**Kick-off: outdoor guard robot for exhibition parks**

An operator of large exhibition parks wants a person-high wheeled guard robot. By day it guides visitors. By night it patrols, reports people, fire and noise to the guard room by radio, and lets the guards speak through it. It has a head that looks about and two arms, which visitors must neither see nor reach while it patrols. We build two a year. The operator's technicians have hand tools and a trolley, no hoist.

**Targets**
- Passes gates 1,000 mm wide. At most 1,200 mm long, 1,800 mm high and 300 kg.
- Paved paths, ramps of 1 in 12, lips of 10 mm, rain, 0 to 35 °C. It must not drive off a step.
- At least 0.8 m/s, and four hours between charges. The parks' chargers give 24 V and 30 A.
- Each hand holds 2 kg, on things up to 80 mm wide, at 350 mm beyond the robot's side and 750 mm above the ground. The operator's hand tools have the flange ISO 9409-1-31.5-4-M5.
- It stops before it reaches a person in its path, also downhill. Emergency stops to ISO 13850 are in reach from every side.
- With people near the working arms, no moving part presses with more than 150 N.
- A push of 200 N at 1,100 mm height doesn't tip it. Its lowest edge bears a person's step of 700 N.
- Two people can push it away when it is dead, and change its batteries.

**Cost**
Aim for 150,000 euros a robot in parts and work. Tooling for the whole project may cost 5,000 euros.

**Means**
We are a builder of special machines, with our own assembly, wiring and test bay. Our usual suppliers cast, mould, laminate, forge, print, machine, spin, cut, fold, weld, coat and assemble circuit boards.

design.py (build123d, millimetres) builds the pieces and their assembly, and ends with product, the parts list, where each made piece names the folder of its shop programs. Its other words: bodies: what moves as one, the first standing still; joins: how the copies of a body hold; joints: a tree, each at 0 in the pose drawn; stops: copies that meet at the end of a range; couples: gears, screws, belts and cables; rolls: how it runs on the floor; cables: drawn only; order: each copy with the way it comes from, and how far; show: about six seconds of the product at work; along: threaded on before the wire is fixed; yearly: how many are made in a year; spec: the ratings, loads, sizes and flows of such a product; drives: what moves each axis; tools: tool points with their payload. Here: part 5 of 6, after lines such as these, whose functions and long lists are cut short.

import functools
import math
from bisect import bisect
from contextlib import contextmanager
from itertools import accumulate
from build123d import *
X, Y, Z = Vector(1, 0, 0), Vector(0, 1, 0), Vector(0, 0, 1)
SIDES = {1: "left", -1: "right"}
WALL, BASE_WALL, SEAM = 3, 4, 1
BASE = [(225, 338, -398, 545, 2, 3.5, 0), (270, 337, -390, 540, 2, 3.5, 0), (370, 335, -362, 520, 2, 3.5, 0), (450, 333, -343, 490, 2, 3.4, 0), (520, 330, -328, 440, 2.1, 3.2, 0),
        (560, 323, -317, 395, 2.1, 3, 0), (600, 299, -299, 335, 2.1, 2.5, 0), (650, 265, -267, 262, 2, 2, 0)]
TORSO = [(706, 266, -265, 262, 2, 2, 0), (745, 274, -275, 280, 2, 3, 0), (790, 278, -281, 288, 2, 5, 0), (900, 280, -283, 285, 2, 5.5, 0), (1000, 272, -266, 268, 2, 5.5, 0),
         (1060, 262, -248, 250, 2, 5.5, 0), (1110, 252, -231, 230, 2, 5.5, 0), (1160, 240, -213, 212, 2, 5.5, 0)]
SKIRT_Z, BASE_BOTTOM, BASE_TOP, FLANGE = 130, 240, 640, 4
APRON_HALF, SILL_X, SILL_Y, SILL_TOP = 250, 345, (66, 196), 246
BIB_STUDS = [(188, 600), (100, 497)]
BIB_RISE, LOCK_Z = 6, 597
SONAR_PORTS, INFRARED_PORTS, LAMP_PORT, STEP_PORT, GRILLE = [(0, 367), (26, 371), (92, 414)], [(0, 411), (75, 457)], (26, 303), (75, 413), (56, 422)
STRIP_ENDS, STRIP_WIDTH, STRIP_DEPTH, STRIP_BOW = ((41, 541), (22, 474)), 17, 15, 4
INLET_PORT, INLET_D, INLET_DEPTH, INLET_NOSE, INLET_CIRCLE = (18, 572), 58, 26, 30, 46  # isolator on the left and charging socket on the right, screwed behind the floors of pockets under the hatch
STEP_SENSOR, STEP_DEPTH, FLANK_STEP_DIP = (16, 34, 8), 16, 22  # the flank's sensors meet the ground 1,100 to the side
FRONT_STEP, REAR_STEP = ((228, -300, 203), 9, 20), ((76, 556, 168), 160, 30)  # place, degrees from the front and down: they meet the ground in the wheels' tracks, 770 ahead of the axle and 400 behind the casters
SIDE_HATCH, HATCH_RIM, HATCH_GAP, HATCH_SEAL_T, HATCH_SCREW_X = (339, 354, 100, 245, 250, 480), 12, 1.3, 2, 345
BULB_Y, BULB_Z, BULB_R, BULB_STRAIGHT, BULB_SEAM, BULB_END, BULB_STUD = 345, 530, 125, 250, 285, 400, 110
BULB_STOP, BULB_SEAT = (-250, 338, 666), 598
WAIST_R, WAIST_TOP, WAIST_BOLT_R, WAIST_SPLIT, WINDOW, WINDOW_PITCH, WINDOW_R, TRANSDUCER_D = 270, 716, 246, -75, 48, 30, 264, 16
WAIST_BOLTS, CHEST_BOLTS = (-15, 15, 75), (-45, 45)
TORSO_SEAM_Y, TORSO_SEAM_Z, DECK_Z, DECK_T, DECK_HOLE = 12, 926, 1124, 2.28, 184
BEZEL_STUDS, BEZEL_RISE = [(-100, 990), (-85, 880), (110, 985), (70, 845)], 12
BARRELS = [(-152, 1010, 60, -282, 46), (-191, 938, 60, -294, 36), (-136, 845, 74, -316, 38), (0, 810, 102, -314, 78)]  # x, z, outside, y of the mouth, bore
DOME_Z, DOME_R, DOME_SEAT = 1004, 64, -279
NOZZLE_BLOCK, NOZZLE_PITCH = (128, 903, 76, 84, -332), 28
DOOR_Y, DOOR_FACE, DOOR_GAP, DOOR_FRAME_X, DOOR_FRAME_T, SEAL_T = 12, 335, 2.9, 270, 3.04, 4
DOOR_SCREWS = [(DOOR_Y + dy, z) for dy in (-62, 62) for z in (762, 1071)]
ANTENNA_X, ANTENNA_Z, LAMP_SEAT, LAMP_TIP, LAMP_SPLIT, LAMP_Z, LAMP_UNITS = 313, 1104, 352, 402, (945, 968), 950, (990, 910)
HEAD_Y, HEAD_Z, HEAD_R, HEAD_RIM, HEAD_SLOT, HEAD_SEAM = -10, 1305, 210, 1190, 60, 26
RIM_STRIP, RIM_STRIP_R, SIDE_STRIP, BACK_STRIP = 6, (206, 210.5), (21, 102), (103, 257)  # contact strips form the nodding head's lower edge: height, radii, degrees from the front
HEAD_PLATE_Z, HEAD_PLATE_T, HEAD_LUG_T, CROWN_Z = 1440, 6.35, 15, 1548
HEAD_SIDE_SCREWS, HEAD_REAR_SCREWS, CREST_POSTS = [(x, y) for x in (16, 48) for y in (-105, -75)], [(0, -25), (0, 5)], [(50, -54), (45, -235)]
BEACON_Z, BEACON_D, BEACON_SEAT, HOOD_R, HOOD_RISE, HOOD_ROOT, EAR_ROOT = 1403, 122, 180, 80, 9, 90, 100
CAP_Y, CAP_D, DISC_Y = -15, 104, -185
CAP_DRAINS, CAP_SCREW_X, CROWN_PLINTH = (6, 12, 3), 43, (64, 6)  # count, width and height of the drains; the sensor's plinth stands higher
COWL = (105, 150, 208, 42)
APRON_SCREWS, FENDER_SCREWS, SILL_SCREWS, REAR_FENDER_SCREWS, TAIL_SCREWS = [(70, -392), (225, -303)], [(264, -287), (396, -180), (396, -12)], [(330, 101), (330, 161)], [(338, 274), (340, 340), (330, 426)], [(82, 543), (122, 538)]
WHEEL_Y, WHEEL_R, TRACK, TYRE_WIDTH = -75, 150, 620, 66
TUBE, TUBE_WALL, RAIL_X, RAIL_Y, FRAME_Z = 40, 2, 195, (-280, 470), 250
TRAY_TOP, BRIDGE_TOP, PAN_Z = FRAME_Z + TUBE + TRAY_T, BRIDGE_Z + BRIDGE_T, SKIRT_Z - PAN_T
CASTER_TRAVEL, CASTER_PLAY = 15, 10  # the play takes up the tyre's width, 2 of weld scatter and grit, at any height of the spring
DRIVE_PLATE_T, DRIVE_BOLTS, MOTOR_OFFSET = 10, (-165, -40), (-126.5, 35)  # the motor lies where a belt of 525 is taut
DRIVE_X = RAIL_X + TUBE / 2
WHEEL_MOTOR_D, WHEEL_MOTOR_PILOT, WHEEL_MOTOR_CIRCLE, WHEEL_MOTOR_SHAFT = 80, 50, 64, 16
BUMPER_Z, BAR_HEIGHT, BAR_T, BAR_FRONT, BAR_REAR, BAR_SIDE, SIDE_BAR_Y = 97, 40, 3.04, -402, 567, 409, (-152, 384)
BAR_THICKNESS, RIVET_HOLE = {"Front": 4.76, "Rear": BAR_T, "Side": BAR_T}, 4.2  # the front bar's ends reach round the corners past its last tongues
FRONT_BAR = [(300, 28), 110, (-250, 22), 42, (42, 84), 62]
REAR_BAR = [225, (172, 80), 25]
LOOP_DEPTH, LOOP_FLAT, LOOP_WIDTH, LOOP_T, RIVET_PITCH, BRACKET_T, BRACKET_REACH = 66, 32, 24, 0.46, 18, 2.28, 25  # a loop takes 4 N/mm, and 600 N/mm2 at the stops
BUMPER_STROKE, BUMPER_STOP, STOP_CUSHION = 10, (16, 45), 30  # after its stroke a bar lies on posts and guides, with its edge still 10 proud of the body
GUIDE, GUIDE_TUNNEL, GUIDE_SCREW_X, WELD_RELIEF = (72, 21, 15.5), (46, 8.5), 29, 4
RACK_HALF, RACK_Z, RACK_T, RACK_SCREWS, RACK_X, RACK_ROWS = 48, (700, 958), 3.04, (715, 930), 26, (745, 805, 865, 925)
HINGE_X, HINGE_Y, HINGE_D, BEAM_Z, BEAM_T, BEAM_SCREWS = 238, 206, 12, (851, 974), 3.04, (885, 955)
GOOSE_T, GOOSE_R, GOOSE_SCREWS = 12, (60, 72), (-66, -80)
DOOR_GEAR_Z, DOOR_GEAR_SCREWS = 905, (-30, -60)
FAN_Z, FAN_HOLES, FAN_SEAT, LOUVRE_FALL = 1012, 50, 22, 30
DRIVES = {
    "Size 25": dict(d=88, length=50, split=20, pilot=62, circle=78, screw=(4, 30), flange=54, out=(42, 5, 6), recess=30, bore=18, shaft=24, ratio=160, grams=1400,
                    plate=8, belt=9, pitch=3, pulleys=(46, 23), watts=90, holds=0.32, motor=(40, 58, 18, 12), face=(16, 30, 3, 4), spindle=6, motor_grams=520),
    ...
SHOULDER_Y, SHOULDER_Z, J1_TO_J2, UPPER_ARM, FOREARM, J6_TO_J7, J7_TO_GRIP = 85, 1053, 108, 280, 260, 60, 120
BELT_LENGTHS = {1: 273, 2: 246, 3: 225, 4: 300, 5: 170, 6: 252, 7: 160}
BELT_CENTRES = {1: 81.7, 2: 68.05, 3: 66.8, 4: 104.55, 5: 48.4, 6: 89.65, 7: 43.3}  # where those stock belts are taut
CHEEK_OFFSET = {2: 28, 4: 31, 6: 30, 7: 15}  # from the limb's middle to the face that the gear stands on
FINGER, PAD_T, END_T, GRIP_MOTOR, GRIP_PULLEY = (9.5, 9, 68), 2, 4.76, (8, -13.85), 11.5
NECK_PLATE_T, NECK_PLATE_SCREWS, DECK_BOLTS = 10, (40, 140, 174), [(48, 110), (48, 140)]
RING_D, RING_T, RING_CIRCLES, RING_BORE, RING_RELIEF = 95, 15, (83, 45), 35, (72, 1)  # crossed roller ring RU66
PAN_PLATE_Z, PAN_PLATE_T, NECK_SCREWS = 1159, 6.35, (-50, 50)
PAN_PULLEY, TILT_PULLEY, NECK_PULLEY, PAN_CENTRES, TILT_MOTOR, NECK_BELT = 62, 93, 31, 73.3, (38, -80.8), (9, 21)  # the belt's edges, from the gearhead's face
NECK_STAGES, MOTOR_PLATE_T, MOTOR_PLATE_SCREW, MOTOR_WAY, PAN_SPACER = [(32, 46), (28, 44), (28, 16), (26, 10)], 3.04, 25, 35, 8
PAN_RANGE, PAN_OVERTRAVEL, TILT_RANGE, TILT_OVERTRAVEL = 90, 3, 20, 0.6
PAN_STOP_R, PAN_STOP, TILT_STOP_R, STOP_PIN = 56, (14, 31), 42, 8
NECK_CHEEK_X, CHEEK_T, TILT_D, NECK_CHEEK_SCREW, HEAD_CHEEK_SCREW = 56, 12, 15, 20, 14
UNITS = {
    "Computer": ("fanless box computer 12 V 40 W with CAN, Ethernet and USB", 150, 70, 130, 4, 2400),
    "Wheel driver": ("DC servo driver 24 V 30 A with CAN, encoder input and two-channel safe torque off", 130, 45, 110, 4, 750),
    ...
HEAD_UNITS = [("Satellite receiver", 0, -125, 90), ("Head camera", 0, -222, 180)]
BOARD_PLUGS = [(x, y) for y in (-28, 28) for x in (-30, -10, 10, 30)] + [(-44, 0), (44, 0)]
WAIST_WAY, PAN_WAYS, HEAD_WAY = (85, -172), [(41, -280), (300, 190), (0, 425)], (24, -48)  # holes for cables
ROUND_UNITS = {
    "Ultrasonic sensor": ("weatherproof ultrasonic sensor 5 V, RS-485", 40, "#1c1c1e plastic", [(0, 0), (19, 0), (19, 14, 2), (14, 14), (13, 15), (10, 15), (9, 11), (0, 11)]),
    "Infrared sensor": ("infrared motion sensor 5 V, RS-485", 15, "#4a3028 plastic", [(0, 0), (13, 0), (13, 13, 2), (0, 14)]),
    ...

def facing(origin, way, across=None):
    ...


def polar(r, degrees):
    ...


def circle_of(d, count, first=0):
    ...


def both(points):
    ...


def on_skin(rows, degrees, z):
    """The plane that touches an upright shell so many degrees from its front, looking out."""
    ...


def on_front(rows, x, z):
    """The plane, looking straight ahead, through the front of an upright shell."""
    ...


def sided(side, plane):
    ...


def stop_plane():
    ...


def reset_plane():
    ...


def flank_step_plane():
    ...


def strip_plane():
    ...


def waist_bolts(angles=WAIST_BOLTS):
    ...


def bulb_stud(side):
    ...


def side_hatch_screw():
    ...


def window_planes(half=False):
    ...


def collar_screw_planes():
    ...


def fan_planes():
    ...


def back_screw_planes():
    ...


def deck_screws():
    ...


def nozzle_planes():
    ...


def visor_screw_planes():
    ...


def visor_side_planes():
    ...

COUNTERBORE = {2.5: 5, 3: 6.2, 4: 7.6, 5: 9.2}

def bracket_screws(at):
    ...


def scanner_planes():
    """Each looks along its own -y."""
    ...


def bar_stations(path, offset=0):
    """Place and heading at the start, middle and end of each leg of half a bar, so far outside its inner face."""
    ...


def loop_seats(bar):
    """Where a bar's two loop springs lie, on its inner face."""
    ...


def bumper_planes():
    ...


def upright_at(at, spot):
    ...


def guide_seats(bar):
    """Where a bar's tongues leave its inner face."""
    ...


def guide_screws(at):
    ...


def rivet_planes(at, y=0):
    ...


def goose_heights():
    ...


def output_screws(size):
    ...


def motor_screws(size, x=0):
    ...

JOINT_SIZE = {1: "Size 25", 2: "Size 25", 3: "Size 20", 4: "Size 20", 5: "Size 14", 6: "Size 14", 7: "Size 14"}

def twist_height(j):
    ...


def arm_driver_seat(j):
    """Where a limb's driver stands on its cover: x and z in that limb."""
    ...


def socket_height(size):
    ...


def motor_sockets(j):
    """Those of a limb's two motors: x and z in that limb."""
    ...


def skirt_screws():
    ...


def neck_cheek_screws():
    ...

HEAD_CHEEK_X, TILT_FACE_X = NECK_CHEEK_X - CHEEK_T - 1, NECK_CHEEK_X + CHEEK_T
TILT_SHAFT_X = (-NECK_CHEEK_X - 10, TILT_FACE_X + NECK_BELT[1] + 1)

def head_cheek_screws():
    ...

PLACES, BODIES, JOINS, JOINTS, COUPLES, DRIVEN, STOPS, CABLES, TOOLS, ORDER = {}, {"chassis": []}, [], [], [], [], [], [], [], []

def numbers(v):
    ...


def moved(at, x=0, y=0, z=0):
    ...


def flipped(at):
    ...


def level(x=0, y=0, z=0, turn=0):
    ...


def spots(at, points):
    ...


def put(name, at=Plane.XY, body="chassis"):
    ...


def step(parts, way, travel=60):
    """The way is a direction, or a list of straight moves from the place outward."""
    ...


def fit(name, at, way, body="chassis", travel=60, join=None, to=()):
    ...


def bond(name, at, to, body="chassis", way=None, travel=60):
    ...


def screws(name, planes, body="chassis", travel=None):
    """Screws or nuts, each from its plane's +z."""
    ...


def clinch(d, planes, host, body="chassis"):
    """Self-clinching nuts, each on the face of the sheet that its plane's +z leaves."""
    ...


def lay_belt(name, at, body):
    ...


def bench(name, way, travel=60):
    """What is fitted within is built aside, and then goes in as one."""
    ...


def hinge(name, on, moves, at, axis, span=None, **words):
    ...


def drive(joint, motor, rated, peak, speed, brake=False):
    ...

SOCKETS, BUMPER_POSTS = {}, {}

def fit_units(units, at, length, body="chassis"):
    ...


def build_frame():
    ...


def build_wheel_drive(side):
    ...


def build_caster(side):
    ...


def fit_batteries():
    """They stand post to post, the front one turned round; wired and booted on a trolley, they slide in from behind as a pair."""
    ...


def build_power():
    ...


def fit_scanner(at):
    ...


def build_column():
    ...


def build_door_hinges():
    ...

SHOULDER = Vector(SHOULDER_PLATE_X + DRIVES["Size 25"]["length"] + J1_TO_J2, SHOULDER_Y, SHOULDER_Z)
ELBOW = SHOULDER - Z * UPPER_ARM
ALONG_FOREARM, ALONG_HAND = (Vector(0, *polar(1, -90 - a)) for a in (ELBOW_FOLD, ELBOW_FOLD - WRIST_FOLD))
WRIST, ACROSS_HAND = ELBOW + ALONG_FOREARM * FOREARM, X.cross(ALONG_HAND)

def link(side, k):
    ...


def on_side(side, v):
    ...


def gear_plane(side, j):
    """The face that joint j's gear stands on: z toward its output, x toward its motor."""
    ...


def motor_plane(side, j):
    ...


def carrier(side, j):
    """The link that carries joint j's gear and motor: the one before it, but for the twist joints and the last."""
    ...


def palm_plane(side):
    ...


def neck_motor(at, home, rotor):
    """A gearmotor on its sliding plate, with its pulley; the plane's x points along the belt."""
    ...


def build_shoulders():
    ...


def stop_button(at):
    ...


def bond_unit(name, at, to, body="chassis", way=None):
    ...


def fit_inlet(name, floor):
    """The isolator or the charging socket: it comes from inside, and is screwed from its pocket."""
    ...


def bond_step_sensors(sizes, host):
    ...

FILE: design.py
def build_base_shells():
    with bench("base front", -Y, 420):
        fronts = {1: fit("Base front left", Plane.XY, X)}
        fronts[-1] = bond("Base front right", Plane.XY, fronts[1], way=-X)
        for side, name in SIDES.items():
            front, skin = fronts[side], lambda port, depth: moved(sided(side, on_skin(BASE, *port)), z=-depth)
            cheek = bond(f"Base cheek {name}", Plane.XY, front, way=Y)
            for unit, port, depth, host in [("Ultrasonic sensor", SONAR_PORTS[1], 14, front), ("Ultrasonic sensor", SONAR_PORTS[2], 14, cheek), ("Infrared sensor", INFRARED_PORTS[1], 14, front),
                                            ("Headlamp", LAMP_PORT, 24, front)]:
                bond_unit(unit, skin(port, depth), host)
            bond_unit("Step sensor", moved(sided(side, flank_step_plane()), z=-STEP_DEPTH), front)
            fit_inlet("Isolator" if side > 0 else "Charging socket", skin(INLET_PORT, INLET_DEPTH))
            speaker = skin(GRILLE, 12)
            SOCKETS[bond("Speaker", speaker, front, way=-speaker.z_dir)] = flipped(moved(speaker, z=-32))
            strip = moved(sided(side, strip_plane()), z=-STRIP_DEPTH)
            bond_unit("LED strip", strip, front)
            bond(f"Light strip {name}", Plane.XY, front, way=strip.z_dir)
            stop_button(sided(side, stop_plane()))
        bond_unit("Ultrasonic sensor", moved(on_skin(BASE, *SONAR_PORTS[0]), z=-14), fronts[1])
        bond_unit("Infrared sensor", moved(on_skin(BASE, *INFRARED_PORTS[0]), z=-14), fronts[1])
        lock = on_front(BASE, 0, LOCK_Z)
        bond("Lock insert", moved(lock, z=-9), fronts[1])
        fit("Bib", Plane.XY, -Y)
        screws("Tapping screw 4.2x16", [flipped(moved(on_front(BASE, x, z), z=-24)) for x, z in both(BIB_STUDS)])
        hatch = fit("Charging hatch", Plane.XY, -Y, "charging hatch")
        key = fit("Hatch lock", moved(lock, z=14), -Y, "hatch lock")
        undone, on_lock = 360 * 12, {"on": "chassis", "at": numbers(lock.origin), "axis": numbers(-Y), "comes_out": True}
        JOINTS.append({"name": "hatch lock", "type": "screw", "moves": "hatch lock", "pitch": 1, "range": [0, undone], **on_lock})
        JOINTS.append({"name": "charging hatch", "type": "slide", "moves": "charging hatch", "range": [0, 100], "after": {"hatch lock": undone}, "holds_by": [key, hatch], **on_lock})
    with bench("base rear", Y, 520):
        rears = {1: fit("Base rear left", Plane.XY, X)}
        rears[-1] = bond("Base rear right", Plane.XY, rears[1], way=-X)
        bond("Base tail", Plane.XY, list(rears.values()), way=Y)
        for side in SIDES:
            bond("Hatch lug", level(*on_side(side, side_hatch_screw().origin), 90 - 90 * side), rears[side], way=-Z, travel=20)
    for turn in (0, 180):
        with bench(f"waist band {turn // 180 + 1}", Z, 400):
            band = fit("Waist band", level(turn=turn + WAIST_SPLIT - 90), Z)
            for at in window_planes()[turn // WINDOW_PITCH:][:180 // WINDOW_PITCH]:
                bond("Waist window", at, band, travel=20)
                SOCKETS[bond("Waist transducer", moved(at, z=-4), band, way=-at.z_dir, travel=20)] = flipped(moved(at, z=-7))
    screws("Screw M5x20", spots(level(z=BASE_TOP + 10), waist_bolts()), travel=100)
    with bench("apron", -Y, 160):
        bond_step_sensors(FRONT_STEP, fit("Apron", Plane.XY, -Y))
    for side, name in SIDES.items():
        fit(f"Front fender {name}", Plane.XY, (side * 0.8, -0.6, 0), travel=260)
        fit(f"Rear fender {name}", Plane.XY, (side * 0.8, 0.6, 0), travel=260)
        fit("Sill", level(side * SILL_X, sum(SILL_Y) / 2, SKIRT_Z, 90 - 90 * side), X * side)
    screws("Tapping screw 4.2x16", [flipped(level(x, y, PAN_Z)) for x, y in both(APRON_SCREWS + FENDER_SCREWS + SILL_SCREWS + REAR_FENDER_SCREWS)])
    for at in scanner_planes()[1:]:
        fit_scanner(at)


def hang_side_hatch(side):
    """The fuses lie behind the left one, the brakes' hand release behind the right."""
    x0, _, y0, y1, z0, z1 = SIDE_HATCH
    at = facing((side * x0, (y0 + y1) / 2, (z0 + z1) / 2), X * side)
    with bench(f"{SIDES[side]} side hatch", [Z * 6, X * side * 80]):
        bond("Hatch seal", flipped(moved(at, z=HATCH_GAP)), fit("Side hatch", at, X * side), travel=30)
    screws("Tapping screw 4.2x16", [sided(side, side_hatch_screw())])


def close_tail():
    """Bulb, tail skirt and battery door are all that comes off for a change of batteries."""
    fit_batteries()
    with bench("tail skirt", Y, 160):
        bond_step_sensors(REAR_STEP, fit("Tail skirt", Plane.XY, Y))
    screws("Tapping screw 4.2x16", [flipped(level(x, y, PAN_Z)) for x, y in both(TAIL_SCREWS)])
    with bench("rear bulb", [(Y + Z) * 60, Y * 300]):
        barrel = fit("Bulb barrel", Plane.XY, Z)
        stop_button(facing(BULB_STOP, Z))
        reset = reset_plane()
        SOCKETS[fit("Reset button", reset, reset.z_dir)] = flipped(moved(reset, z=-30))
        fit("Stop nut", flipped(moved(reset, z=-FLANGE)), -reset.z_dir, travel=40)
        for side, name in SIDES.items():
            bond(f"Bulb end {name}", Plane.XY, barrel, way=X * side, travel=100)
    screws("Tapping screw 4.2x16", [moved(bulb_stud(side), z=6) for side in SIDES], travel=80)


def build_bumpers():
    for stop, (x, y) in BUMPER_POSTS.items():
        if y > SIDE_BAR_Y[1] and abs(x) > REAR_BAR[0]:  # the casters leave no room for loops at the rear bar's corners, so foam steadies them
            fit("Stop cushion", level(x, y, BUMPER_Z - STOP_CUSHION / 2), -Z, join="press", to=stop)
    for k, (bar, at) in enumerate(bumper_planes()):
        loops, guides = ([upright_at(at, spot) for spot in seats(bar)] for seats in (loop_seats, guide_seats))
        captive = [guide for guide in guides if any((guide.origin - loop.origin).length < LOOP_DEPTH for loop in loops)]  # between tongue and loop
        with bench(f"bumper {k + 1}", -Z, 80):
            carrier_bar = fit(f"{bar} bar", at, Z)
            for guide in guides:
                fit("Bumper tongue", moved(guide, z=BAR_HEIGHT / 2), Z, join="weld", to=carrier_bar)
            for guide in captive:
                fit("Bumper guide", moved(guide, z=PAN_Z - BUMPER_Z), guide.y_dir)
            for loop in loops:
                fit("Loop spring", loop, loop.y_dir, travel=20)
                bracket = fit("Loop bracket", loop, Z, travel=50)
                for grip, y, host in ((BAR_THICKNESS[bar] + LOOP_T, LOOP_T, carrier_bar), (BRACKET_T + LOOP_T, LOOP_DEPTH + BRACKET_T, bracket)):
                    JOINS.extend([rivet, host, "stake"] for rivet in screws(f"Rivet 4x{grip:g}", rivet_planes(loop, y)))
            bond(f"{bar} edge", at, carrier_bar, way=-at.y_dir, travel=260)
        screws("Screw M4x8", [flipped(level(p.X, p.Y, PAN_Z - BRACKET_T)) for loop in loops for p in bracket_screws(loop)])
        for guide in (guide for guide in guides if guide not in captive):
            fit("Bumper guide", moved(guide, z=PAN_Z - BUMPER_Z), -Z)
        screws("Screw M5x20", [flipped(level(p.X, p.Y, PAN_Z - GUIDE[2])) for guide in guides for p in guide_screws(guide)], travel=50)


def build_torso_shells():
    ahead = lambda x, y, z: facing((x, y, z), -Y)
    with bench("chest", -Y, 320):
        bond("Chest upper", Plane.XY, fit("Chest lower", Plane.XY, Z))
        with bench("bezel", -Y, 60):
            bezel = fit("Bezel", Plane.XY, -Y)
            for unit, (x, z, _, y, _) in zip(("Flame sensor", "Microphone", "Spotlight", "Thermal camera"), BARRELS):
                bond_unit(unit, ahead(x, y + 14, z), bezel)
            for at in nozzle_planes():
                SOCKETS[bond("Marker lamp", moved(at, z=-16.5), bezel)] = flipped(moved(at, z=-16.5))
            bond_unit("Dome camera", ahead(0, DOME_SEAT, DOME_Z), bezel)
            bond("Camera dome", ahead(0, DOME_SEAT, DOME_Z), bezel, travel=80)
        screws("Tapping screw 4.2x16", [flipped(moved(on_front(TORSO, x, z), z=-24)) for x, z in BEZEL_STUDS])
    with bench("back", Y, 300):
        bond("Back upper", Plane.XY, fit("Back lower", Plane.XY, Z))
        for at in back_screw_planes():
            fit("Deck cleat", at, -at.z_dir, travel=20)
        screws("Tapping screw 4.2x16", back_screw_planes())
        for at in fan_planes():
            SOCKETS[fit("Fan", at, -Y, travel=30)] = flipped(moved(at, z=-15))
            screws("Tapping screw 4.2x25", [flipped(moved(at, side * FAN_HOLES / 2, side * FAN_HOLES / 2, -15)) for side in SIDES])
    for x, y in waist_bolts(CHEST_BOLTS):  # through the door openings
        step([put("Tapping screw 4.2x16", level(x, y, WAIST_TOP + FLANGE))], [Z * 95, Y * ((140 if y > 0 else -112) - y), X * x])
    deck, top = fit("Deck", level(z=DECK_Z), Z), level(z=DECK_Z + DECK_T)
    screws("Tapping screw 4.2x13", spots(top, deck_screws()))
    screws("Button screw M4x10", spots(top, both(DECK_BOLTS)))
    bond("Rain ring", moved(top, y=HEAD_Y), deck)
    bond("Deck cowl", moved(top, y=sum(COWL[1:3]) / 2), deck)
    with bench("collar", Z, 80):
        bond("Collar right", Plane.XY, fit("Collar left", Plane.XY, X), way=-X)
    screws("Tapping screw 4.2x16", [moved(at, z=2) for at in collar_screw_planes()])


def build_head(pan_motor, pan_small):
    centre, plate_top, floor = Vector(0, HEAD_Y, HEAD_Z), level(z=HEAD_PLATE_Z + HEAD_PLATE_T), level(0, HEAD_Y, PAN_PLATE_Z + PAN_PLATE_T)
    across = lambda x, side=1: facing(centre + X * (side * x), X * side)
    pan_large = fit("Pan pulley", level(0, HEAD_Y, DECK_Z + RING_T), Z, "neck")
    pan_belt = lay_belt("Pan belt", level(0, HEAD_Y, DECK_Z + PAN_SPACER + NECK_BELT[0], -90), "chassis")
    with bench("head frame", Z, 80):
        fit("Head plate", level(z=HEAD_PLATE_Z), Z, "head")
        step(cheeks := [put("Head cheek", across(HEAD_CHEEK_X, side), "head") for side in SIDES], -Z)
        for side, cheek in zip(SIDES, cheeks):
            fit("Dowel 8x20", moved(across(HEAD_CHEEK_X, side), y=TILT_STOP_R), X * side, "head", 30, "press", cheek)
        screws("Screw M5x16", spots(plate_top, head_cheek_screws()), "head")
        fit_units(HEAD_UNITS, facing((0, 0, HEAD_PLATE_Z), -Z, -X), 8, "head")
        shaft = fit("Tilt shaft", facing(centre + X * TILT_SHAFT_X[0], X, -Z), X, "head", 140)
        screws("Set screw M5x10", [facing(centre + X * side * (HEAD_CHEEK_X + CHEEK_T / 2) - Z * (0.4 * TILT_D + 10), -Z) for side in SIDES], "head")
        for side in SIDES:
            with bench(f"{SIDES[side]} neck cheek", X * side, 120):
                cheek = fit("Neck drive cheek" if side > 0 else "Neck cheek", across(NECK_CHEEK_X, side), X, "neck")
                step(rings := [put("Bearing 6002 inner", across(NECK_CHEEK_X, side), "head"), put("Bearing 6002 outer", across(NECK_CHEEK_X, side), "neck")], X * -side, 20)
                JOINS.append([rings[1], cheek, "press"])
                if side > 0:
                    motor_at = facing(centre + Vector(TILT_FACE_X, *TILT_MOTOR), -X, (0, *TILT_MOTOR))
                    tilt_motor, tilt_small = neck_motor(motor_at, "neck", "tilt motor")
        tilt_large = fit("Tilt pulley", facing(centre + X * (TILT_FACE_X + NECK_BELT[0] - 0.5), X, -Z), X, "head", 20, "glue", shaft)
        tilt_belt = lay_belt("Tilt belt", facing(centre + X * (TILT_FACE_X + NECK_BELT[0]), X, (0, *TILT_MOTOR)), "neck")
        fit("Pan plate", moved(floor, z=-PAN_PLATE_T), -Z, "neck")
        screws("Button screw M5x16", spots(flipped(moved(floor, z=-PAN_PLATE_T)), neck_cheek_screws()), "neck")
        screws("Screw M8x16", [flipped(moved(floor, 0, PAN_STOP_R, -PAN_PLATE_T))], "neck")  # its head is the pan stop
        screws("Lock nut M8", [moved(floor, 0, PAN_STOP_R)], "neck")
    screws("Screw M4x35", spots(floor, circle_of(RING_CIRCLES[1], 4, 45)), "neck")
    for side in SIDES:
        fit("Neck skirt", level(*centre, 90 - 90 * side), [X * side * 62, Z * 340], "neck")
    screws("Screw M4x10", spots(moved(floor, z=FLANGE), skirt_screws()), "neck")
    for side, name in SIDES.items():
        with bench(f"{name} head side", X * side, 200):
            shell, ear = fit(f"Head side {name}", Plane.XY, X, "head"), facing((side * BEACON_SEAT, 0, BEACON_Z), X * side)
            step(beacon := [put("Beacon lamp", ear, "head"), put("Beacon globe", ear, "head")], X * side, 160)
            JOINS.append([beacon[0], shell, "glue"])
            SOCKETS[beacon[0]] = flipped(ear)
            bond("Side strip", level(*centre, min(side * a for a in SIDE_STRIP) - 90), shell, "head", -Z)
    screws("Screw M4x20", spots(moved(plate_top, z=HEAD_LUG_T), both(HEAD_SIDE_SCREWS)), "head")
    with bench("head back", Y, 220):
        bond("Back strip", level(*centre, BACK_STRIP[0] - 90), fit("Head back", Plane.XY, Y, "head"), "head", -Z)
    screws("Screw M4x20", spots(moved(plate_top, z=HEAD_LUG_T), HEAD_REAR_SCREWS), "head")
    with bench("crest", Z, 260):
        crest = fit("Crest", Plane.XY, Z, "head")
        bond_unit("Crown sensor", level(0, CAP_Y, CROWN_Z + CROWN_PLINTH[1]), crest, "head")
        fit("Crown cap", level(0, CAP_Y, CROWN_Z), Z, "head")
        screws("Tapping screw 2.9x9.5", [flipped(level(side * CAP_SCREW_X, CAP_Y, CROWN_Z - WALL)) for side in SIDES], "head")
    screws("Screw M4x12", spots(moved(plate_top, z=6), both(CREST_POSTS)), "head")
    with bench("visor", -Y, 200):
        bond("Visor strip", Plane.XY, fit("Visor", Plane.XY, -Y, "head"), "head", -Z)
    screws("Tapping screw 2.9x9.5", visor_screw_planes() + visor_side_planes(), "head")
    crown = bond("Crown plate", level(0, DISC_Y, CROWN_Z), crest, "head")
    bond_unit("Satellite antenna", level(0, DISC_Y, CROWN_Z + 3), crown, "head")
    for (x, y), host, z in zip(CREST_POSTS, (crest, crown), (CROWN_Z, CROWN_Z + 3)):  # the crest's screws lie under these plugs
        for side in SIDES:
            fit("Well plug", level(side * x, y, z), Z, "head", 10, "press", host)
    hinge("head pan", "chassis", "neck", (0, HEAD_Y, DECK_Z + RING_T / 2), Z, (-PAN_RANGE, PAN_RANGE))
    hinge("head tilt", "neck", "head", centre, X, (-TILT_RANGE, TILT_RANGE))  # turned fully aside, the head nods less, or its visor would brush an antenna
    COUPLES.append({"follows": "pan motor", "drive": "head pan", "between": [pan_small, pan_large], "belt": pan_belt})
    COUPLES.append({"follows": "tilt motor", "drive": "head tilt", "between": [tilt_small, tilt_large], "belt": tilt_belt})
    drive("head pan", pan_motor, 4, 8, 60, brake=True)
    drive("head tilt", tilt_motor, 7, 12, 40, brake=True)

def hang_door(side):
    name, out = SIDES[side], X * side
    door = f"{name} door"
    at = lambda x, y, z: facing((side * x, y, z), out)
    with bench(f"{door} frame", out):
        sheet = fit("Door frame", facing((side * (DOOR_FRAME_X + DOOR_FRAME_T / 2) - DOOR_FRAME_T / 2, 0, 0), X), out, door)
        clinch(5, [flipped(at(DOOR_FRAME_X, y, z)) for y, z in DOOR_SCREWS], sheet, door)
    screws("Button screw M5x12", [at(DOOR_FRAME_X + DOOR_FRAME_T, HINGE_Y + y, z) for y in GOOSE_SCREWS for z in goose_heights()], door)
    with bench(f"{door} skin", out, 80):
        skin, lamp = fit(f"Door {name}", Plane.XY, out, door), at(DOOR_FACE, DOOR_Y, LAMP_Z)
        bond(f"Door seal {name}", Plane.XY, skin, door, -out)
        frame = bond("Lamp frame", lamp, skin, door)
        for unit, z, cover in zip(("Amber lamp", "Side sensor"), LAMP_UNITS, ("Amber lens", "Lamp hood")):
            bond_unit(unit, at(LAMP_SEAT, DOOR_Y, z), frame, door)
            bond(cover, lamp, frame, door)
        mast = level(side * ANTENNA_X, DOOR_Y, ANTENNA_Z)
        SOCKETS[fit("Antenna", mast, Z, door)] = flipped(moved(mast, z=-22))
        screws("Nut M8", [flipped(moved(mast, z=-14))], door)
    screws("Button screw M5x12", [at(DOOR_FRAME_X + DOOR_FRAME_T + 6, y, z) for y, z in DOOR_SCREWS], door)


build_frame()
WHEELS = [build_wheel_drive(side) for side in SIDES] + [build_caster(side) for side in SIDES]
build_power()
build_column()
build_base_shells()
build_bumpers()
PAN_DRIVE = build_shoulders()
build_door_hinges()
build_torso_shells()
build_head(*PAN_DRIVE)
close_tail()
for side in SIDES:
    hang_side_hatch(side)
    hang_door(side)


# ======================================================================== Cables
def unit_way(a, b):
    return (b - a).normalized()


def cable(d, body, *way, colour="black"):
    """Along corners; a name changes the body, and (corner, radius, body) is a free bend that ends on that body."""
    corners = []
    for item in way:
        if isinstance(item, str):
            body = item
            continue
        point, r, onto = item if isinstance(item, tuple) and isinstance(item[0], Vector) else (Vector(item), 3.3 * d, None)
        corners.append((point, r, body, body := onto or body))
    points = [p for p, *_ in corners]
    through = [(corners[0][2], points[0], unit_way(*points[:2]))]
    for before, (p, r, first, second), after in zip(points, corners[1:], points[2:]):
        a, b = unit_way(before, p), unit_way(p, after)
        reach = r * math.tan(math.radians(a.get_angle(b)) / 2)
        through += [(first, p - a * reach, a), (second, p + b * reach, b)] if reach > 1 else [(first, p, a + b)]
    through.append((corners[-1][2], points[-1], unit_way(*points[-2:])))
    kept = [here for here, onward in zip(through, through[1:]) if (onward[1] - here[1]).length > 0.5] + through[-1:]
    CABLES.append({"d": d, "finish": f"{colour} rubber", "through": [[name, [round(c, 2) for c in p], numbers(along.normalized())] for name, p, along in kept]})


def leaving(copy, out=25, u=0, v=0):
    """From a unit's socket, straight out."""
    return [SOCKETS[copy].from_local_coords((u, v, w)) for w in (0, out)]


def reaching(copy, out=25, u=0, v=0):
    return leaving(copy, out, u, v)[::-1]


def plug(board, k, out=30):
    return leaving(f"{board} board-1", out, *BOARD_PLUGS[k - 1])


def chain(d, body, start, units, out=30, apart=2):
    """A bus that goes into each unit's socket and on to the next."""
    for copy in units:
        cable(d, body, *start, *reaching(copy, out, -apart))
        start = leaving(copy, out, apart)
    return start


def sided_way(side, *way):
    flip = lambda p: p if isinstance(p, str) else (on_side(side, p[0]), *p[1:]) if isinstance(p, tuple) and isinstance(p[0], Vector) else on_side(side, Vector(p))
    return [flip(p) for p in way]


def nth(name, side):
    return f"{name}-{1 if side > 0 else 2}"


def waist_way(side, dx=0, dy=0):
    """Up through the waist plate."""
    return [Vector(side * WAIST_WAY[0] + dx, WAIST_WAY[1] + dy, z) for z in (590, 705)]


def into_box(copy, height, u=0, v=0):
    """Down through the slot in the equipment box's lid."""
    return reaching(copy, height - SOCKETS[copy].origin.Z, u, v)


FREE_PORTS = {copy: list(range(-54, 55, 12)) for copy in ("Computer-1", "Computer-2")}
FREE_TERMINALS = [(u, v) for u in range(-24, 25, 6) for v in (-12, -4, 4, 12)]
# Where each cable leaves the fuse block, and how far out it turns
FUSE_TERMINALS = {"switched": (-30, 18, 28), "live": (-9, 18, 38), "charging minus": (11, 18, 48), "battery minus": (31, 18, 28), "left wheel": (-28, 0, 28), "right wheel": (-10, 0, 38),
                  "logic": (-28, -18, 22), "left bus": (-10, -18, 32), "right bus": (8, -18, 42)}


def port(copy, height):
    """Down into a computer's next free port."""
    return into_box(copy, height, FREE_PORTS[copy].pop(0))


def relay(out=20):
    """Up from the safety relay's next free terminal."""
    return leaving("Safety relay-1", out, *FREE_TERMINALS.pop())


def from_panel(copy, u, v, out, y, z):
    """From a unit behind a side hatch, along the flank to y and z."""
    start, corner = leaving(copy, out, u, v)
    return [start, corner, Vector(corner.X, 85, corner.Z), Vector(corner.X, y, z)]


def from_fuses(terminal, y, z):
    return from_panel("Branch fuses-1", *FUSE_TERMINALS[terminal], y, z)


def wire_batteries():
    """In series: the front one's plus goes through the link fuse to the rear one's minus."""
    cable(8, "chassis", *leaving("front plus", 112), *reaching("link left", 29))
    cable(8, "chassis", SOCKETS["link right"].origin, SOCKETS["rear minus"].origin)
    over = lambda point: Vector(point.X, point.Y, SOCKETS["rear plus"].origin.Z)
    plus, minus, lead = reaching("Battery plug-1", 50, 15), reaching("Battery plug-1", 110, -15), leaving("front minus", 28)
    cable(8, "chassis", SOCKETS["rear plus"].origin, over(plus[0]), *plus, colour="red")
    cable(8, "chassis", *lead, over(minus[0]), *minus)
    fixed = lambda v, z, x: [start := SOCKETS["Battery plug-1"].from_local_coords((-UNITS["Battery plug"][1] / 2, v, -18)), (start.X, start.Y, z), (x, start.Y, z)]
    cable(8, "chassis", *fixed(-9, 330, 276), *reaching("Main fuse-1", 28, 20), colour="red")
    u, v, out = FUSE_TERMINALS["battery minus"]
    cable(8, "chassis", *fixed(9, 318, 262), (262, 340, 400), (276, 290, 445), *reaching("Branch fuses-1", out, u, v))


def wire_power():
    cable(8, "chassis", *from_panel("Main fuse-1", -20, 0, 50, -70, 520), *reaching("isolator in", 110), colour="red")
    cable(8, "chassis", *leaving("isolator out", 36), (8, -176, 536), *reaching("Contactor-2", 31, -18, -4), colour="red")
    cable(8, "chassis", *leaving("Contactor-2", 30, 18), *reaching("Contactor-1", 30, 18), colour="orange")
    cable(8, "chassis", *from_fuses("switched", -62, 550), *reaching("Contactor-1", 45, -18), colour="orange")
    cable(8, "chassis", *from_fuses("live", -90, 562), *reaching("Contactor-2", 57, -18, 4), colour="red")
    cable(6, "chassis", *from_panel("Charge fuse-1", -20, 0, 28, -80, 540), (150, -135, 578), (0, -135, 578), *reaching("Charging socket-1", 32, -9, -5), colour="red")
    cable(6, "chassis", *leaving("Charge fuse-1", 42, 5), *reaching("Main fuse-1", 42, 0), colour="red")
    cable(6, "chassis", *from_fuses("charging minus", -40, 556), (160, -145, 586), (10, -145, 586), *reaching("Charging socket-1", 26, 9, -5))
    for side, name in SIDES.items():
        driver, (my, mz) = nth("Wheel driver", side), (WHEEL_Y + MOTOR_OFFSET[0], WHEEL_R + MOTOR_OFFSET[1])
        rising = lambda x, r, v, top: sided_way(side, (DRIVE_X - x, my - r, mz), (DRIVE_X - x, -268, mz), (115 + v, -256, 330), (115 + v, -256, top))
        cable(8, "chassis", *from_fuses(f"{name} wheel", -111, 518 - 6 * side), *into_box(driver, 518 - 6 * side, 1), colour="orange")
        for d, x, r, v in ((7, 140, WHEEL_MOTOR_D / 2 - 2, 4), (4, 183, 25, -4)):  # motor, and encoder
            cable(d, "chassis", *rising(x, r, v, 430), *sided_way(side, (186 + v, -256, 495), (186 + v, -124, 495)), *into_box(driver, 495, -9, -side * v))
        cable(3, "chassis", *rising(166, WHEEL_MOTOR_D / 2 - 1, -12, 470), (-40 + 3 * side, -245, 480), (-40 + 3 * side, -190, 500), (-70, -110, 540), *relay(35)[::-1], colour="yellow")  # the brake's coil
        cable(3, "chassis", *port(nth("Computer", side), 490)[::-1], *into_box(driver, 490, 10, 4 * side), colour="blue")
        cable(3, "chassis", *relay(38), *into_box(driver, 543, 10, -4 * side), colour="yellow")  # the wheel's speed
        cable(3, "chassis", *relay(42), *into_box(driver, 547, 13, 0), colour="yellow")  # safe torque off
    cable(5, "chassis", *from_fuses("logic", -138, 484), (-60, -138, 484), *plug("Power", 1, 31)[::-1], colour="red")
    for k in (5, 8):  # the relay's own supply, and the scanners'
        cable(3, "chassis", *plug("Power", k, 86), *relay(36)[::-1], colour="red")
    for copy in ("Contactor-1", "Contactor-2"):  # coil and mirror contact
        cable(3, "chassis", *relay(16), *reaching(copy, 16, 0, 5), colour="yellow")
    for side, k, copy in ((1, 4, "Converter 12 V-1"), (-1, 2, "Converter 5 V-1")):
        cable(4, "chassis", *plug("Power", k, 55), *[(0, -160, 560)] * (side > 0), *waist_way(side, side * 8), *reaching(copy, 705 - SOCKETS[copy].origin.Z, -15), colour="red")
    cable(3, "chassis", *leaving("Converter 12 V-1", 20, 28), *reaching("Ethernet switch-1", 34, 24), colour="red")
    cable(3, "chassis", *port("Computer-1", 565)[::-1], *waist_way(1, -9, 4), *reaching("Ethernet switch-1", 47, 10), colour="blue")
    cable(4, "chassis", *leaving("Converter 5 V-1", 30, 15), *plug("Sensor", 5, 50)[::-1], colour="red")
    cable(4, "chassis", *plug("Power", 3, 60), *waist_way(-1, 8, -3), *plug("Sensor", 3, 60)[::-1], colour="red")
    for side in SIDES:
        computer = nth("Computer", side)
        cable(4, "chassis", *leaving("Converter 12 V-1", 33, 5 * side + 10), *waist_way(1, 4 * side, 9)[::-1], *port(computer, 550), colour="red")
        cable(3, "chassis", *leaving(nth("Radio", side), 30, -15), (side * 60, -30, 688), (side * 60, -30, 590), *port(computer, 560), colour="blue")
        fan, x = nth("Fan", side), side * 38
        cable(3, "chassis", *plug("Power", 7 if side > 0 else 6, 125), (x, -20, 595), (x, 196, 595), (x, 196, 700), (x, 236, 820), (x, 236, 975), (x, 203, FAN_Z), *reaching(fan, 26))
    cable(3, "chassis", *port("Computer-1", 505)[::-1], *port("Computer-2", 505), colour="blue")


def under_frame(x):
    """From the tail to the front of the equipment box, between the casters and the wheel motors."""
    return [Vector(x, y, FRAME_Z - 8) for y in (400, -258)]


def wire_base():
    cable(3, "chassis", *plug("Sensor", 2, 60), *waist_way(-1, 8, 8)[::-1], *port("Computer-2", 550), colour="blue")
    cable(3, "chassis", *leaving("Gyro-1", 25), (-85, -164, 686), (-85, -164, 590), *port("Computer-2", 540), colour="blue")
    for side, k in ((1, 10), (-1, 9)):
        n = 0 if side > 0 else 1
        start = [*plug("Sensor", k, 45), waist_way(side, -side * 2, -10)[1] - Z * 15, waist_way(side, -side * 2, -10)[0]]
        start = chain(4, "chassis", start, [nth("LED strip", side), nth("Speaker", side), nth("Infrared sensor", side), nth("Step sensor", side), f"Ultrasonic sensor-{2 * n + 2}"], 24)
        start = chain(4, "chassis", start + sided_way(side, (236, -60, 360), (228, -225, 340), (226, -264, 280)), [f"Step sensor-{n + 3}"], 20)
        last = chain(4, "chassis", start + sided_way(side, (222, -262, 280), (218, -240, 325)), [nth("Headlamp", side), f"Ultrasonic sensor-{2 * n + 1}", "Ultrasonic sensor-5" if side > 0 else "Infrared sensor-3"], 24)
        flank = lambda u: [*leaving(f"Scanner-{n + 2}", 110, u), *sided_way(side, (240 + u, 60, 340), (228 + u, -115, 515))]
        cable(4, "chassis", *flank(-2.2), *port(nth("Computer", side), 510), colour="blue")
        cable(4, "chassis", *flank(2.2), *relay()[::-1], colour="yellow")
    start = chain(4, "chassis", [*last, (-22, -258, 360), *under_frame(-22)[::-1], (-30, 460, 242)], ["Step sensor-6"], 50)
    chain(4, "chassis", start + [(-50, 490, 240), (50, 490, 240)], ["Step sensor-5"], 50)
    cable(4, "chassis", *leaving("Scanner-4", 35, 20), (20, 433, 242), *under_frame(16), (9, -258, 500), (-20, -170, 515), *port("Computer-2", 515), colour="blue")
    cable(4, "chassis", *leaving("Scanner-4", 35, -20), (-20, 433, 242), *under_frame(-16), (-10, -258, 520), (-20, -170, 528), *relay(24)[::-1], colour="yellow")
    cable(4, "chassis", *leaving("Scanner-1", 40, -3), (3, -258, 520), *port("Computer-1", 520), colour="blue")
    cable(4, "chassis", *leaving("Scanner-1", 40, 3), (-3, -258, 525), *relay()[::-1], colour="yellow")
    # The stop loop, the four safety edges, and the interlocks of the charging socket and the brakes' hand release
    start = chain(3, "chassis", relay(), ["Stop button-1", "Stop button-2"], 22)
    start = chain(3, "chassis", start + [(-240, -40, 530), (-240, 220, 530), (-BULB_STUD - 60, BULB_Y - 60, 536), (-BULB_STUD - 60, BULB_Y - 10, 536), (-BULB_STUD - 60, BULB_Y - 10, 606)], ["Stop button-3"], 25)
    cable(3, "chassis", *start, (-BULB_STUD - 57, BULB_Y - 8, 606), (-BULB_STUD - 57, BULB_Y - 8, 532), (-BULB_STUD - 57, BULB_Y - 64, 532), (-232, 220, 526), (-232, -30, 526), *relay(16)[::-1])
    (fx, fy), (sx, sy), (rx, ry), z = *PAN_WAYS, BUMPER_Z + BAR_HEIGHT / 2 + 1.6
    (x, y, _), _ = bar_stations([(FRONT_BAR[0][0], 8)], BAR_THICKNESS["Front"])[0][2]
    cable(3, "chassis", *relay(), (-15, -180, 505), (fx - 18, -262, 490), (fx - 18, -276, 220), (fx, fy, 160), (fx, fy, z), (x, BAR_FRONT + 30, z), (x, BAR_FRONT + y, z))
    for side in SIDES:
        cable(3, "chassis", *relay(16), *sided_way(side, (190, -28, 538), (232, -28, 520), (232, 110, 480), (232, 110, 290), (sx, sy, 200), (sx, sy, z), (BAR_SIDE + BAR_T, sy, z)))
    cable(3, "chassis", *leaving("Reset button-1", 14), (BULB_STUD + 72, BULB_Y, 625), (BULB_STUD + 60, BULB_Y - 10, 606), (BULB_STUD + 60, BULB_Y - 10, 536), (BULB_STUD + 60, BULB_Y - 60, 536), (236, 220, 530), (236, -24, 530), (180, -24, 538), *relay(30)[::-1])
    cable(3, "chassis", *relay(16), (-190, -22, 538), (-228, -22, 515), (-228, 300, 480), (-226, 400, 305), (-222, 478, 272), (-22, 478, 268), (-14, 478, 232), (-14, 436, 232), (rx, ry, 190), (rx, ry, 113), (rx, 500, 113), (44, 532, 113), (44, 556, z), (44, BAR_REAR + BAR_T, z))
    cable(3, "chassis", *leaving("Charging socket-1", 20, 0, 10), *relay(30)[::-1], colour="yellow")
    cable(3, "chassis", *from_panel("Brake release-1", 15, 0, 14, -45, 530), *relay(25)[::-1], colour="yellow")
    my, mz = WHEEL_Y + MOTOR_OFFSET[0], WHEEL_R + MOTOR_OFFSET[1] + 48
    for side in SIDES:  # a Bowden cable to each brake's lever
        end = SOCKETS["Brake release-1"].from_local_coords((8 * side, -UNITS["Brake release"][2] / 2, -12))
        cable(5, "chassis", (side * (DRIVE_X - 158), my, mz), (side * 110, my, mz), (side * 110, end.Y, mz), (end.X, end.Y, mz), end, colour="grey")


def driver(side, k):
    """The k-th of a side's four servo drivers on the rack: J1, J2, door, and tilt on the left or pan on the right."""
    return f"Servo driver-{k + (0 if side > 0 else len(RACK_ROWS))}"


def wire_torso():
    for side in SIDES:
        feed = [*from_fuses(f"{SIDES[side]} bus", -32 - 4 * side, 540), (180, -32 - 4 * side, 590), (side * 50, -32, 590), (side * 50, -32, 660)]
        chain(6, "chassis", feed, [driver(side, k) for k in (4, 3, 2, 1)], 21, 9.5)
        cable(3, "chassis", *port("Computer-2", 575)[::-1], (side * 30, -35, 600), (side * 30, -35, 670), *reaching(driver(side, 4), 40, -4, 5), colour="blue")
        cable(5, "chassis", *leaving(driver(side, 3), 32), *sided_way(side, (70, 33, 760), (70, 240, 810), (110, 250, DOOR_GEAR_Z), (110, HINGE_Y + 20, DOOR_GEAR_Z)))
        cable(3, "chassis", *relay(50), (side * 38, -42, 575), (side * 38, -42, 670), *reaching(driver(side, 4), 46, -4, -5), colour="yellow")  # selects the bus's safe stop and limits
        switch = sided_way(side, (62, -42, 580), (62, -42, 680), (62, 33, 750), (62, 246, 800), (118, 250, DOOR_GEAR_Z - 8), (118, HINGE_Y + 20, DOOR_GEAR_Z - 8))
        cable(3, "chassis", *relay(55), *switch, colour="yellow")  # the door is shut
        door = f"{SIDES[side]} door"
        over = lambda dz, dx: sided_way(side, (130, 150, 750), (HINGE_X + dx, HINGE_Y, 760), door, (HINGE_X + dx, HINGE_Y, 830 - dz), (172, 198, 830 - dz), (182, 158, 830 - dz),
                                        (222, 138, 830 - dz), (259, 132, 830 - dz), (259, 75, 830 - dz), (296, 55, 860 - dz))
        chain(3, door, ["chassis", *plug("Sensor", 8 if side > 0 else 7, 45), (side * 120, 0, 700), *over(0, 2)], [nth("Side sensor", side)], 45)
        cable(3, door, *leaving(nth("Side sensor", side), 45, 2), *reaching(nth("Amber lamp", side), 45))
        cable(3, "chassis", *leaving(nth("Radio", side), 30, 15), (side * 130, 103, 700), *over(4, -2), *sided_way(side, (296, 40, 1030)), *reaching(nth("Antenna", side), 32))
    behind = lambda copy: SOCKETS[copy].origin.Y
    inside = lambda copy, u: leaving(copy, on_front(TORSO, SOCKETS[copy].origin.X, SOCKETS[copy].origin.Z).origin.Y + 32 - behind(copy), u)
    start = leaving("Sensor board-1", 90, BOARD_PLUGS[5][0] + 4, BOARD_PLUGS[5][1])
    for copy in ("Spotlight-1", "Microphone-1", "Flame sensor-1"):
        cable(3, "chassis", *start, *inside(copy, -2)[::-1])
        start = inside(copy, 2)
    for copy, u, x in (("Thermal camera-1", -20, 70), ("Dome camera-1", -5, 55)):
        cable(3, "chassis", *leaving("Ethernet switch-1", 40, u), (x, -130, 720), (x - 30, -190, 765), *inside(copy, 0)[::-1], colour="blue")
    chain(3, "chassis", plug("Sensor", 6, 31), [f"Waist transducer-{k}" for k in (*range(11, 13), *range(1, 11))], 26)
    hole = on_front(TORSO, *NOZZLE_BLOCK[:2]).origin
    for k in range(1, 5):
        socket = leaving(f"Marker lamp-{k}", 12)
        spread = Vector(socket[0].X - hole.X, 0, socket[0].Z - hole.Z) / 6
        cable(2, "chassis", *leaving("Sensor board-1", 100, BOARD_PLUGS[0][0] + k - 2.5, BOARD_PLUGS[0][1]), hole + spread + Y * 35, hole + spread - Y * 22, *socket[::-1])


def wire_head():
    bore, length = lambda u, v: [Vector(u, HEAD_Y + v, 1070), "neck", Vector(u, HEAD_Y + v, 1190)], sum(stage for _, stage in NECK_STAGES)
    cable(5, "chassis", *leaving(driver(-1, 4), 60), (-20, -40, 940), (0, HEAD_Y - PAN_CENTRES, 985), (0, HEAD_Y - PAN_CENTRES, DECK_Z + PAN_SPACER - length))
    x, my, mz = TILT_FACE_X - length + 5, HEAD_Y + TILT_MOTOR[0], HEAD_Z + TILT_MOTOR[1]
    cable(5, "chassis", *leaving(driver(1, 4), 60), *bore(-5, 4), (x, HEAD_Y - 8, mz), (x, my - 13, mz))
    tilt = lambda u: [Vector(u, HEAD_Y - 14, HEAD_Z - 45), (Vector(u, HEAD_Y - 26, HEAD_Z), 40, "head")]
    rising = lambda start, u, v: [*start, (u, HEAD_Y + v - 15, 760), *bore(u, v), *tilt(u)]
    computer = lambda u: [*port("Computer-1", 565)[::-1], (20 + u, -35, 600), (20 + u, -35, 700)]
    cable(3, "chassis", *rising(computer(0), 0, -5), (0, -60, 1360), *reaching("Head camera-1", 36), colour="blue")
    cable(3, "chassis", *rising(computer(-4), 5, -3), (5, -50, 1375), *reaching("Satellite receiver-1", 33, 15), colour="blue")
    x, y = HEAD_WAY
    cable(3, "head", *leaving("Satellite receiver-1", 20, -15), (x, y, 1388), (x, y, 1480), (0, DISC_Y, 1500), (0, DISC_Y, CROWN_Z + 3))
    cable(3, "chassis", *rising(computer(4), -5, -3), (-x, y, 1400), (-x, y, 1470), (0, CAP_Y - 15, 1515), (0, CAP_Y - 15, CROWN_Z + CROWN_PLINTH[1]), colour="blue")
    start = chain(3, "head", ["chassis", *rising(plug("Sensor", 4, 70), 5, 3), (10, y, 1385), (85, y, BEACON_Z)], ["Beacon lamp-1"], 60)
    chain(3, "head", [*start, (85, y - 4, BEACON_Z - 15), (-85, y - 4, BEACON_Z - 15)], ["Beacon lamp-2"], 60)
    # The rim's four contact strips lie in series; their flat lead is bonded to the inside of the shell
    inner = lambda degrees, z: Vector(*polar(math.sqrt((RIM_STRIP_R[0] - 0.3) ** 2 - (z - HEAD_Z) ** 2), degrees - 90), z) + Y * HEAD_Y
    cable(1.5, "chassis", *rising([*relay(60), (-20, -35, 600), (-20, -35, 700)], 0, 9), (-10, y, 1370), (-110, y, 1370), (-196, HEAD_Y, 1326), *(inner(-90, z) for z in range(HEAD_RIM + 105, HEAD_RIM - 1, -15)), colour="yellow")
    for a, b in ((-SIDE_STRIP[1] + 4, -BACK_STRIP[0] - 4), (BACK_STRIP[0] + 4, SIDE_STRIP[1] - 4)):
        cable(1.5, "head", inner(a, HEAD_RIM), inner(a, HEAD_RIM + 8), inner(b, HEAD_RIM + 8), inner(b, HEAD_RIM), colour="yellow")
    cable(1.5, "head", inner(SIDE_STRIP[0], HEAD_RIM - 3), inner(12, HEAD_RIM - 3), (20, -191, HEAD_RIM - 3), colour="yellow")


def alongside(way, offset):
    """The way of one cable in a loom: it keeps its place beside the loom's middle through every bend."""
    point = lambda item: item[0] if isinstance(item, tuple) else item
    points, shifted = [point(item) for item in way if not isinstance(item, str)], []
    ways = [unit_way(a, b) for a, b in zip(points, points[1:])]
    for p, a, b in zip(points, ways[:1] + ways, ways + ways[-1:]):
        lean = offset.dot(b) / (1 + a.dot(b))
        shifted.append(p + offset - a * lean)
        offset = offset - (a + b) * lean
    onward = iter(shifted)
    return [item if isinstance(item, str) else (next(onward), *item[1:]) if isinstance(item, tuple) else next(onward) for item in way]


def wire_arm(side):
    """A bus of 24 V and CAN runs through the guide tubes and round the bending joints to a driver on each limb, which has a short cable to each of its motors."""
    name, back = lambda k: link(side, k), X.cross(ALONG_FOREARM) * -1
    shoulder, elbow = lambda x, z: SHOULDER + Vector(x, 0, z), lambda y, z: ELBOW + Vector(0, y, z)
    forearm, hand = lambda u, v, x=0: WRIST - ALONG_FOREARM * u + back * v + X * x, lambda u, v, x: WRIST + ALONG_HAND * u + ACROSS_HAND * v + X * x
    on_limb = {3: lambda x, y, z: elbow(y, x) + X * (CHEEK_OFFSET[4] - z), 5: lambda x, y, z: forearm(x, y, CHEEK_OFFSET[6] - z)}
    lay = lambda d, k, *way: cable(d, name(k), *sided_way(side, *way))

    def from_driver(j, u, aside):
        x, z = arm_driver_seat(j)
        top = z + UNITS["Arm driver"][3]
        return [on_limb[j](x + u, 0, top), on_limb[j](x + u, 0, top + 20), on_limb[j](x + u, aside, top + 20)]

    # The shoulders' bores face each other: the left arm's cables come from the front, the right arm's from below
    turn, entry = 15.2 - J1_TO_J2, Vector(-4, 32, SHOULDER_Z) if side > 0 else Vector(-4, SHOULDER_Y, 990)
    loom = [Vector(-4, 32, 955), entry, Vector(-4, SHOULDER_Y, SHOULDER_Z), name(1), shoulder(turn, 0), shoulder(turn, 52)]
    own, bus = sorted((alongside(loom, (X if side > 0 else Y) * (3.05 * s)) for s in SIDES), key=lambda way: way[-1].Y)
    socket = lambda j, out: motor_plane(1, j).from_local_coords((0, -out - DRIVES["Size 25"]["motor"][0] / 2 + 1, socket_height("Size 25")))
    cable(6, "chassis", *leaving(driver(side, 1), 40), *sided_way(side, (85, 25, 955), socket(1, 40), socket(1, 0)))
    cable(6, "chassis", *leaving(driver(side, 2), 33), *sided_way(side, *own, socket(2, 33), socket(2, 0)))
    cable(6, "chassis", *leaving(driver(side, 1), 40, 9.5), *sided_way(side, *bus, (shoulder(53, 52), 48, name(2)), (shoulder(53, -51.5), 32, None), shoulder(0, -51.5), name(3),
                                                                     elbow(0, 127), elbow(40, 127), *from_driver(3, 12, 40)[::-1]), colour="orange")
    cable(5, name(3), *sided_way(side, *from_driver(3, -4, 47), elbow(47, 97), (elbow(46, -46), 42, name(4)), (elbow(-46, -46), 42, None), elbow(-46, 24.2), ELBOW + ALONG_FOREARM * 44, name(5),
                                 forearm(132, 0), forearm(132, -34), *from_driver(5, 12, -34)[::-1]), colour="orange")
    for j, d, plugs in ((3, 6, ((-12, 40), (4, 40))), (5, 5, ((0, -34), (-12, -40)))):
        face = DRIVES[JOINT_SIZE[j]]["motor"][0] / 2 - 1
        for (u, aside), (x, z) in zip(plugs, motor_sockets(j)):
            lay(d, j, *from_driver(j, u, aside), on_limb[j](x, aside, z), on_limb[j](x, math.copysign(face, aside), z))
    r, gripper = 37, palm_plane(1).from_local_coords((42, side * GRIP_MOTOR[0], GRIP_MOTOR[1] - 11))
    over_wrist = lambda u, x: [*from_driver(5, u, r), forearm(60, r, x), (forearm(-r * math.tan(math.radians(52.5)), r, x), r - 3, name(6)), hand(-r * math.tan(math.radians(15)), -r, x),
                               hand(J6_TO_J7 - 22, -r, x), name(7)]
    lay(5, 5, *over_wrist(6, 6), hand(J6_TO_J7 + 10, -r + 2.5, 0), hand(J6_TO_J7 + BELT_CENTRES[7] - 12, -r + 2.5, 0))
    lay(4, 5, *over_wrist(-6, 0), hand(J6_TO_J7, -r, -5), hand(J6_TO_J7 + 10, -r + 8, -42), gripper - ALONG_HAND * 16, gripper)
    for j, size in JOINT_SIZE.items():  # each potentiometer's lead joins its motor's plug
        s, at = DRIVES[size], gear_plane(side, j)
        rim, z, motor = (s["circle"] - COUNTERBORE[s["screw"][0]] - 0.6) / 2, s["length"] - 1.2, BELT_CENTRES[j] - s["motor"][0] / 2
        low, out = -twist_height(j) - 6, s["d"] / 2 + 4
        way = [(0, -side * rim, z), (0, -side * out, z), (0, -side * out, low), (0, -side * 6, low), (motor, 0, low)] if j in (3, 5) else [(rim, 0, z), (motor, 0, z)]
        cable(1.2, carrier(side, j), *(at.from_local_coords(p) for p in way), colour="grey")


wire_batteries()
wire_power()
wire_base()
wire_torso()
wire_head()
for side in SIDES:
    wire_arm(side)


# ======================================================================== What each piece is
WHITE, RED, DARK, GREY, SILVER = "#dcdde0 paint", "#8c0c20 paint", "#323236 paint", "#a4a5a8 paint", "#8e8f96 paint"
MILLED, STRONG, SHEET, STEEL = "aluminium 6061-T6", "aluminium 7075-T6", "aluminium 5052-H32", "mild steel S235"


def pairs(*names):
    return [f"{name} {side}" for name in names for side in SIDES.values()]


MADE = [
    ("PA12", WHITE, [*pairs("Base front", "Base cheek", "Base rear", "Door"), "Base tail", "Battery door", "Side hatch", "Hatch lug", "Head back"]),
    ("PA12", RED, [*pairs("Bulb end", "Head side"), "Bulb barrel", "Bib", "Charging hatch", "Chest lower", "Chest upper", "Crest", "Neck skirt"]),
    ("PA12", DARK, [*pairs("Front fender", "Rear fender", "Collar"), "Apron", "Tail skirt", "Sill", "Waist band", "Bezel", "Deck cowl", "Deck cleat", "Rain ring"]),
    ("PA12", GREY, ["Back lower", "Back upper"]), ("PA12", SILVER, ["Lamp frame"]),
    ("PA12", "black paint", ["Crown cap", "Belt guard", *(f"Belt cover {j}" for j in (2, 4, 6, 7)), *(f"{name} {j}" for name in ("Link cover", "Twist lid") for j in (3, 5))]),
    # The coloured lenses, the beacons' globes and the smoked visor and hoods let light through
    ("resin", "#1c38ff plastic", pairs("Light strip")), ("resin", "#e05a10 plastic", ["Amber lens"]), ("resin", "clear", ["Camera dome"]), ("resin", "#24272c plastic", ["Visor", "Lamp hood"]),
    ("acrylic", "#18181c plastic", ["Waist window"]), ("acrylic", "#dcdde0 plastic", ["Crown plate"]), ("rubber NBR", "black rubber", ["Jaw pad"]), ("FR4", "green", ["Power board", "Sensor board"]),
    (STEEL, "black paint", ["Rail", "Crush sleeve", "Tie", "Upright", "Pan post", "Battery post", "Battery buffer", "Battery stop", "Caster pad", "Tray", "Bridge", "Battery clamp", "Loop bracket",
                            "Service panel", "Outrigger", "Corner post", "Bumper stop"]),
    ("structural steel S355", "black paint", ["Front bar", "Rear bar", "Side bar", "Bumper tongue", "Belly pan", "Wheel guard", "Guard splice"]),
    ("stainless steel 304", "stainless steel", ["Neck motor plate", *(f"{size} guide tube" for size in DRIVES)]),
    ("stainless spring steel 301", "stainless steel", ["Loop spring"]), ("steel C45", "zinc steel", ["Axle"]), ("stainless steel 303", "stainless steel", ["Axle sleeve", "Hinge shaft", "Tilt shaft", "Pan stop"]),
    (SHEET, "black paint", ["Equipment box", "Box lid"]), (SHEET, WHITE, ["Deck"]), (SHEET, "aluminium", ["Driver rack", "Hinge beam", "Door frame"]),
    (STRONG, "aluminium", [*pairs("Shoulder plate", "Wrist cross"), "Gooseneck", "Shoulder yoke", "Shoulder knuckle", "Upper arm", "Elbow knuckle", "Forearm", "Hand bracket"]),
    (MILLED, "aluminium", [*pairs("Jaw"), "Drive plate", "Axle housing", "Column", "Column sleeve", "Column foot", "Waist spacer", "Waist plate", "Bumper guide",
                           "Palm", "Gripper end", "Gripper motor end", "Neck plate", "Pan plate", "Neck cheek", "Neck drive cheek", "Head cheek", "Head plate"])]
PITCH = {2: 0.4, 2.5: 0.45, 3: 0.5, 4: 0.7, 5: 0.8, 6: 1, 8: 1.25, 22: 1}


def thread(d, start, end, male=False):
    return {"male": male, "d": d, "pitch": PITCH[d], "from": numbers(start), "to": numbers(end)}


def tapped(points, d, z0, z1):
    return [thread(d, (x, y, z0), (x, y, z1)) for x, y in points]


def bought(what, grams, finish="steel", threads=()):
    return {"bought": what, "grams": round(grams), "finish": finish, **({"threads": list(threads)} if threads else {})}


def drive_pieces(size):
    s = DRIVES[size]
    gear = f"strain wave reducer {size.lower()}, {s['ratio']}:1, hollow shaft, crossed roller output bearing, lip seal"
    motor = f"DC servo motor 24 V {s['watts']} W, 3000 rpm, with encoder" + f" and spring brake of {s['holds']} N m" * bool(s["holds"])
    pitch, top, d = s["pitch"], s["length"], s["out"][1]
    return {
        f"{size} circular spline": bought(gear, 0.28 * s["grams"]), f"{size} output bearing": bought(gear, 0.36 * s["grams"], "blackened steel"), f"{size} wave generator": bought(gear, 0.12 * s["grams"]),
        f"{size} flexspline": bought(gear, 0.24 * s["grams"], threads=tapped(output_screws(size), d, top, top - 3 * d)),
        f"{size} motor": bought(motor, 0.55 * s["motor_grams"], "blackened steel", tapped(motor_screws(size), s["face"][2], 0, 7)), f"{size} rotor": bought(motor, 0.22 * s["motor_grams"], "copper"),
        f"{size} brake": bought(motor, 0.18 * s["motor_grams"]), f"{size} encoder": bought(motor, 0.05 * s["motor_grams"], "black plastic"),
        **{f"{size} {name}": bought(f"ring potentiometer 10k, 5 V, bore {s['flange']}, track and wiper ring", s["flange"] / 16, "#2050a0 plastic") for name in ("potentiometer", "wiper")},
        **{f"{size} {name} pulley": bought(f"timing pulley {4 * round(d * math.pi / pitch / 4)} teeth, pitch {pitch}, D bore", d * d / 40, "aluminium") for name, d in zip(("gear", "motor"), s["pulleys"])},
        **{f"Joint belt {j}": bought(f"timing belt, pitch {pitch}, {s['belt']} wide, {BELT_LENGTHS[j]} long", 5, "black rubber") for j in JOINT_SIZE if JOINT_SIZE[j] == size},
        **({"Shoulder spline": bought(gear, 0.45 * s["grams"])} if size == "Size 25" else {})}


WHEEL_MOTOR, CASTER = "DC motor 24 V 250 W, 3000 rpm, with 15:1 planetary gearhead for 2 kN of belt pull, spring brake of 0.8 N m with hand release, 500-line encoder", f"sprung swivel caster 200 mm, 150 kg, {CASTER_TRAVEL} mm travel"
NECK_MOTOR, GRIPPER_MOTOR, DOOR_MOTOR = "DC motor 24 V 20 W, 3000 rpm, with 100:1 gearhead for 300 N of belt pull, spring brake of 0.1 N m and multi-turn absolute encoder", "DC motor 24 V 10 W, 7200 rpm, with 9:1 gearhead and encoder", "DC motor 24 V 20 W with self-locking worm gear, 5 rpm, slip clutch and two limit switches"
LEAD_SCREW, RAIL, RING = "lead screw Tr8x1.5, right and left hand, with two nuts", "miniature rail 9 with two short carriages", "crossed roller ring RU66, 35x95x15, with mounting holes"
BOUGHT = {
    **{name: bought(what, grams, "#2c2e34 paint") for name, (what, *_, grams) in UNITS.items()},
    **{name: bought(what, grams, finish) for name, (what, grams, finish, _) in ROUND_UNITS.items()},
    **{name: piece for size in DRIVES for name, piece in drive_pieces(size).items()},
    "Wheel motor": bought(WHEEL_MOTOR, 4300, "blackened steel", tapped(circle_of(WHEEL_MOTOR_CIRCLE, 4), 6, 0, 15)), "Wheel motor shaft": bought(WHEEL_MOTOR, 110),
    "Wheel brake": bought(WHEEL_MOTOR, 800), "Wheel encoder": bought(WHEEL_MOTOR, 60, "black plastic"),
    "Axle pulley": bought("timing pulley 75 teeth, AT5, keyed bore 25", 850, "aluminium"), "Wheel motor pulley": bought("timing pulley 25 teeth, AT5, D bore 16", 220),
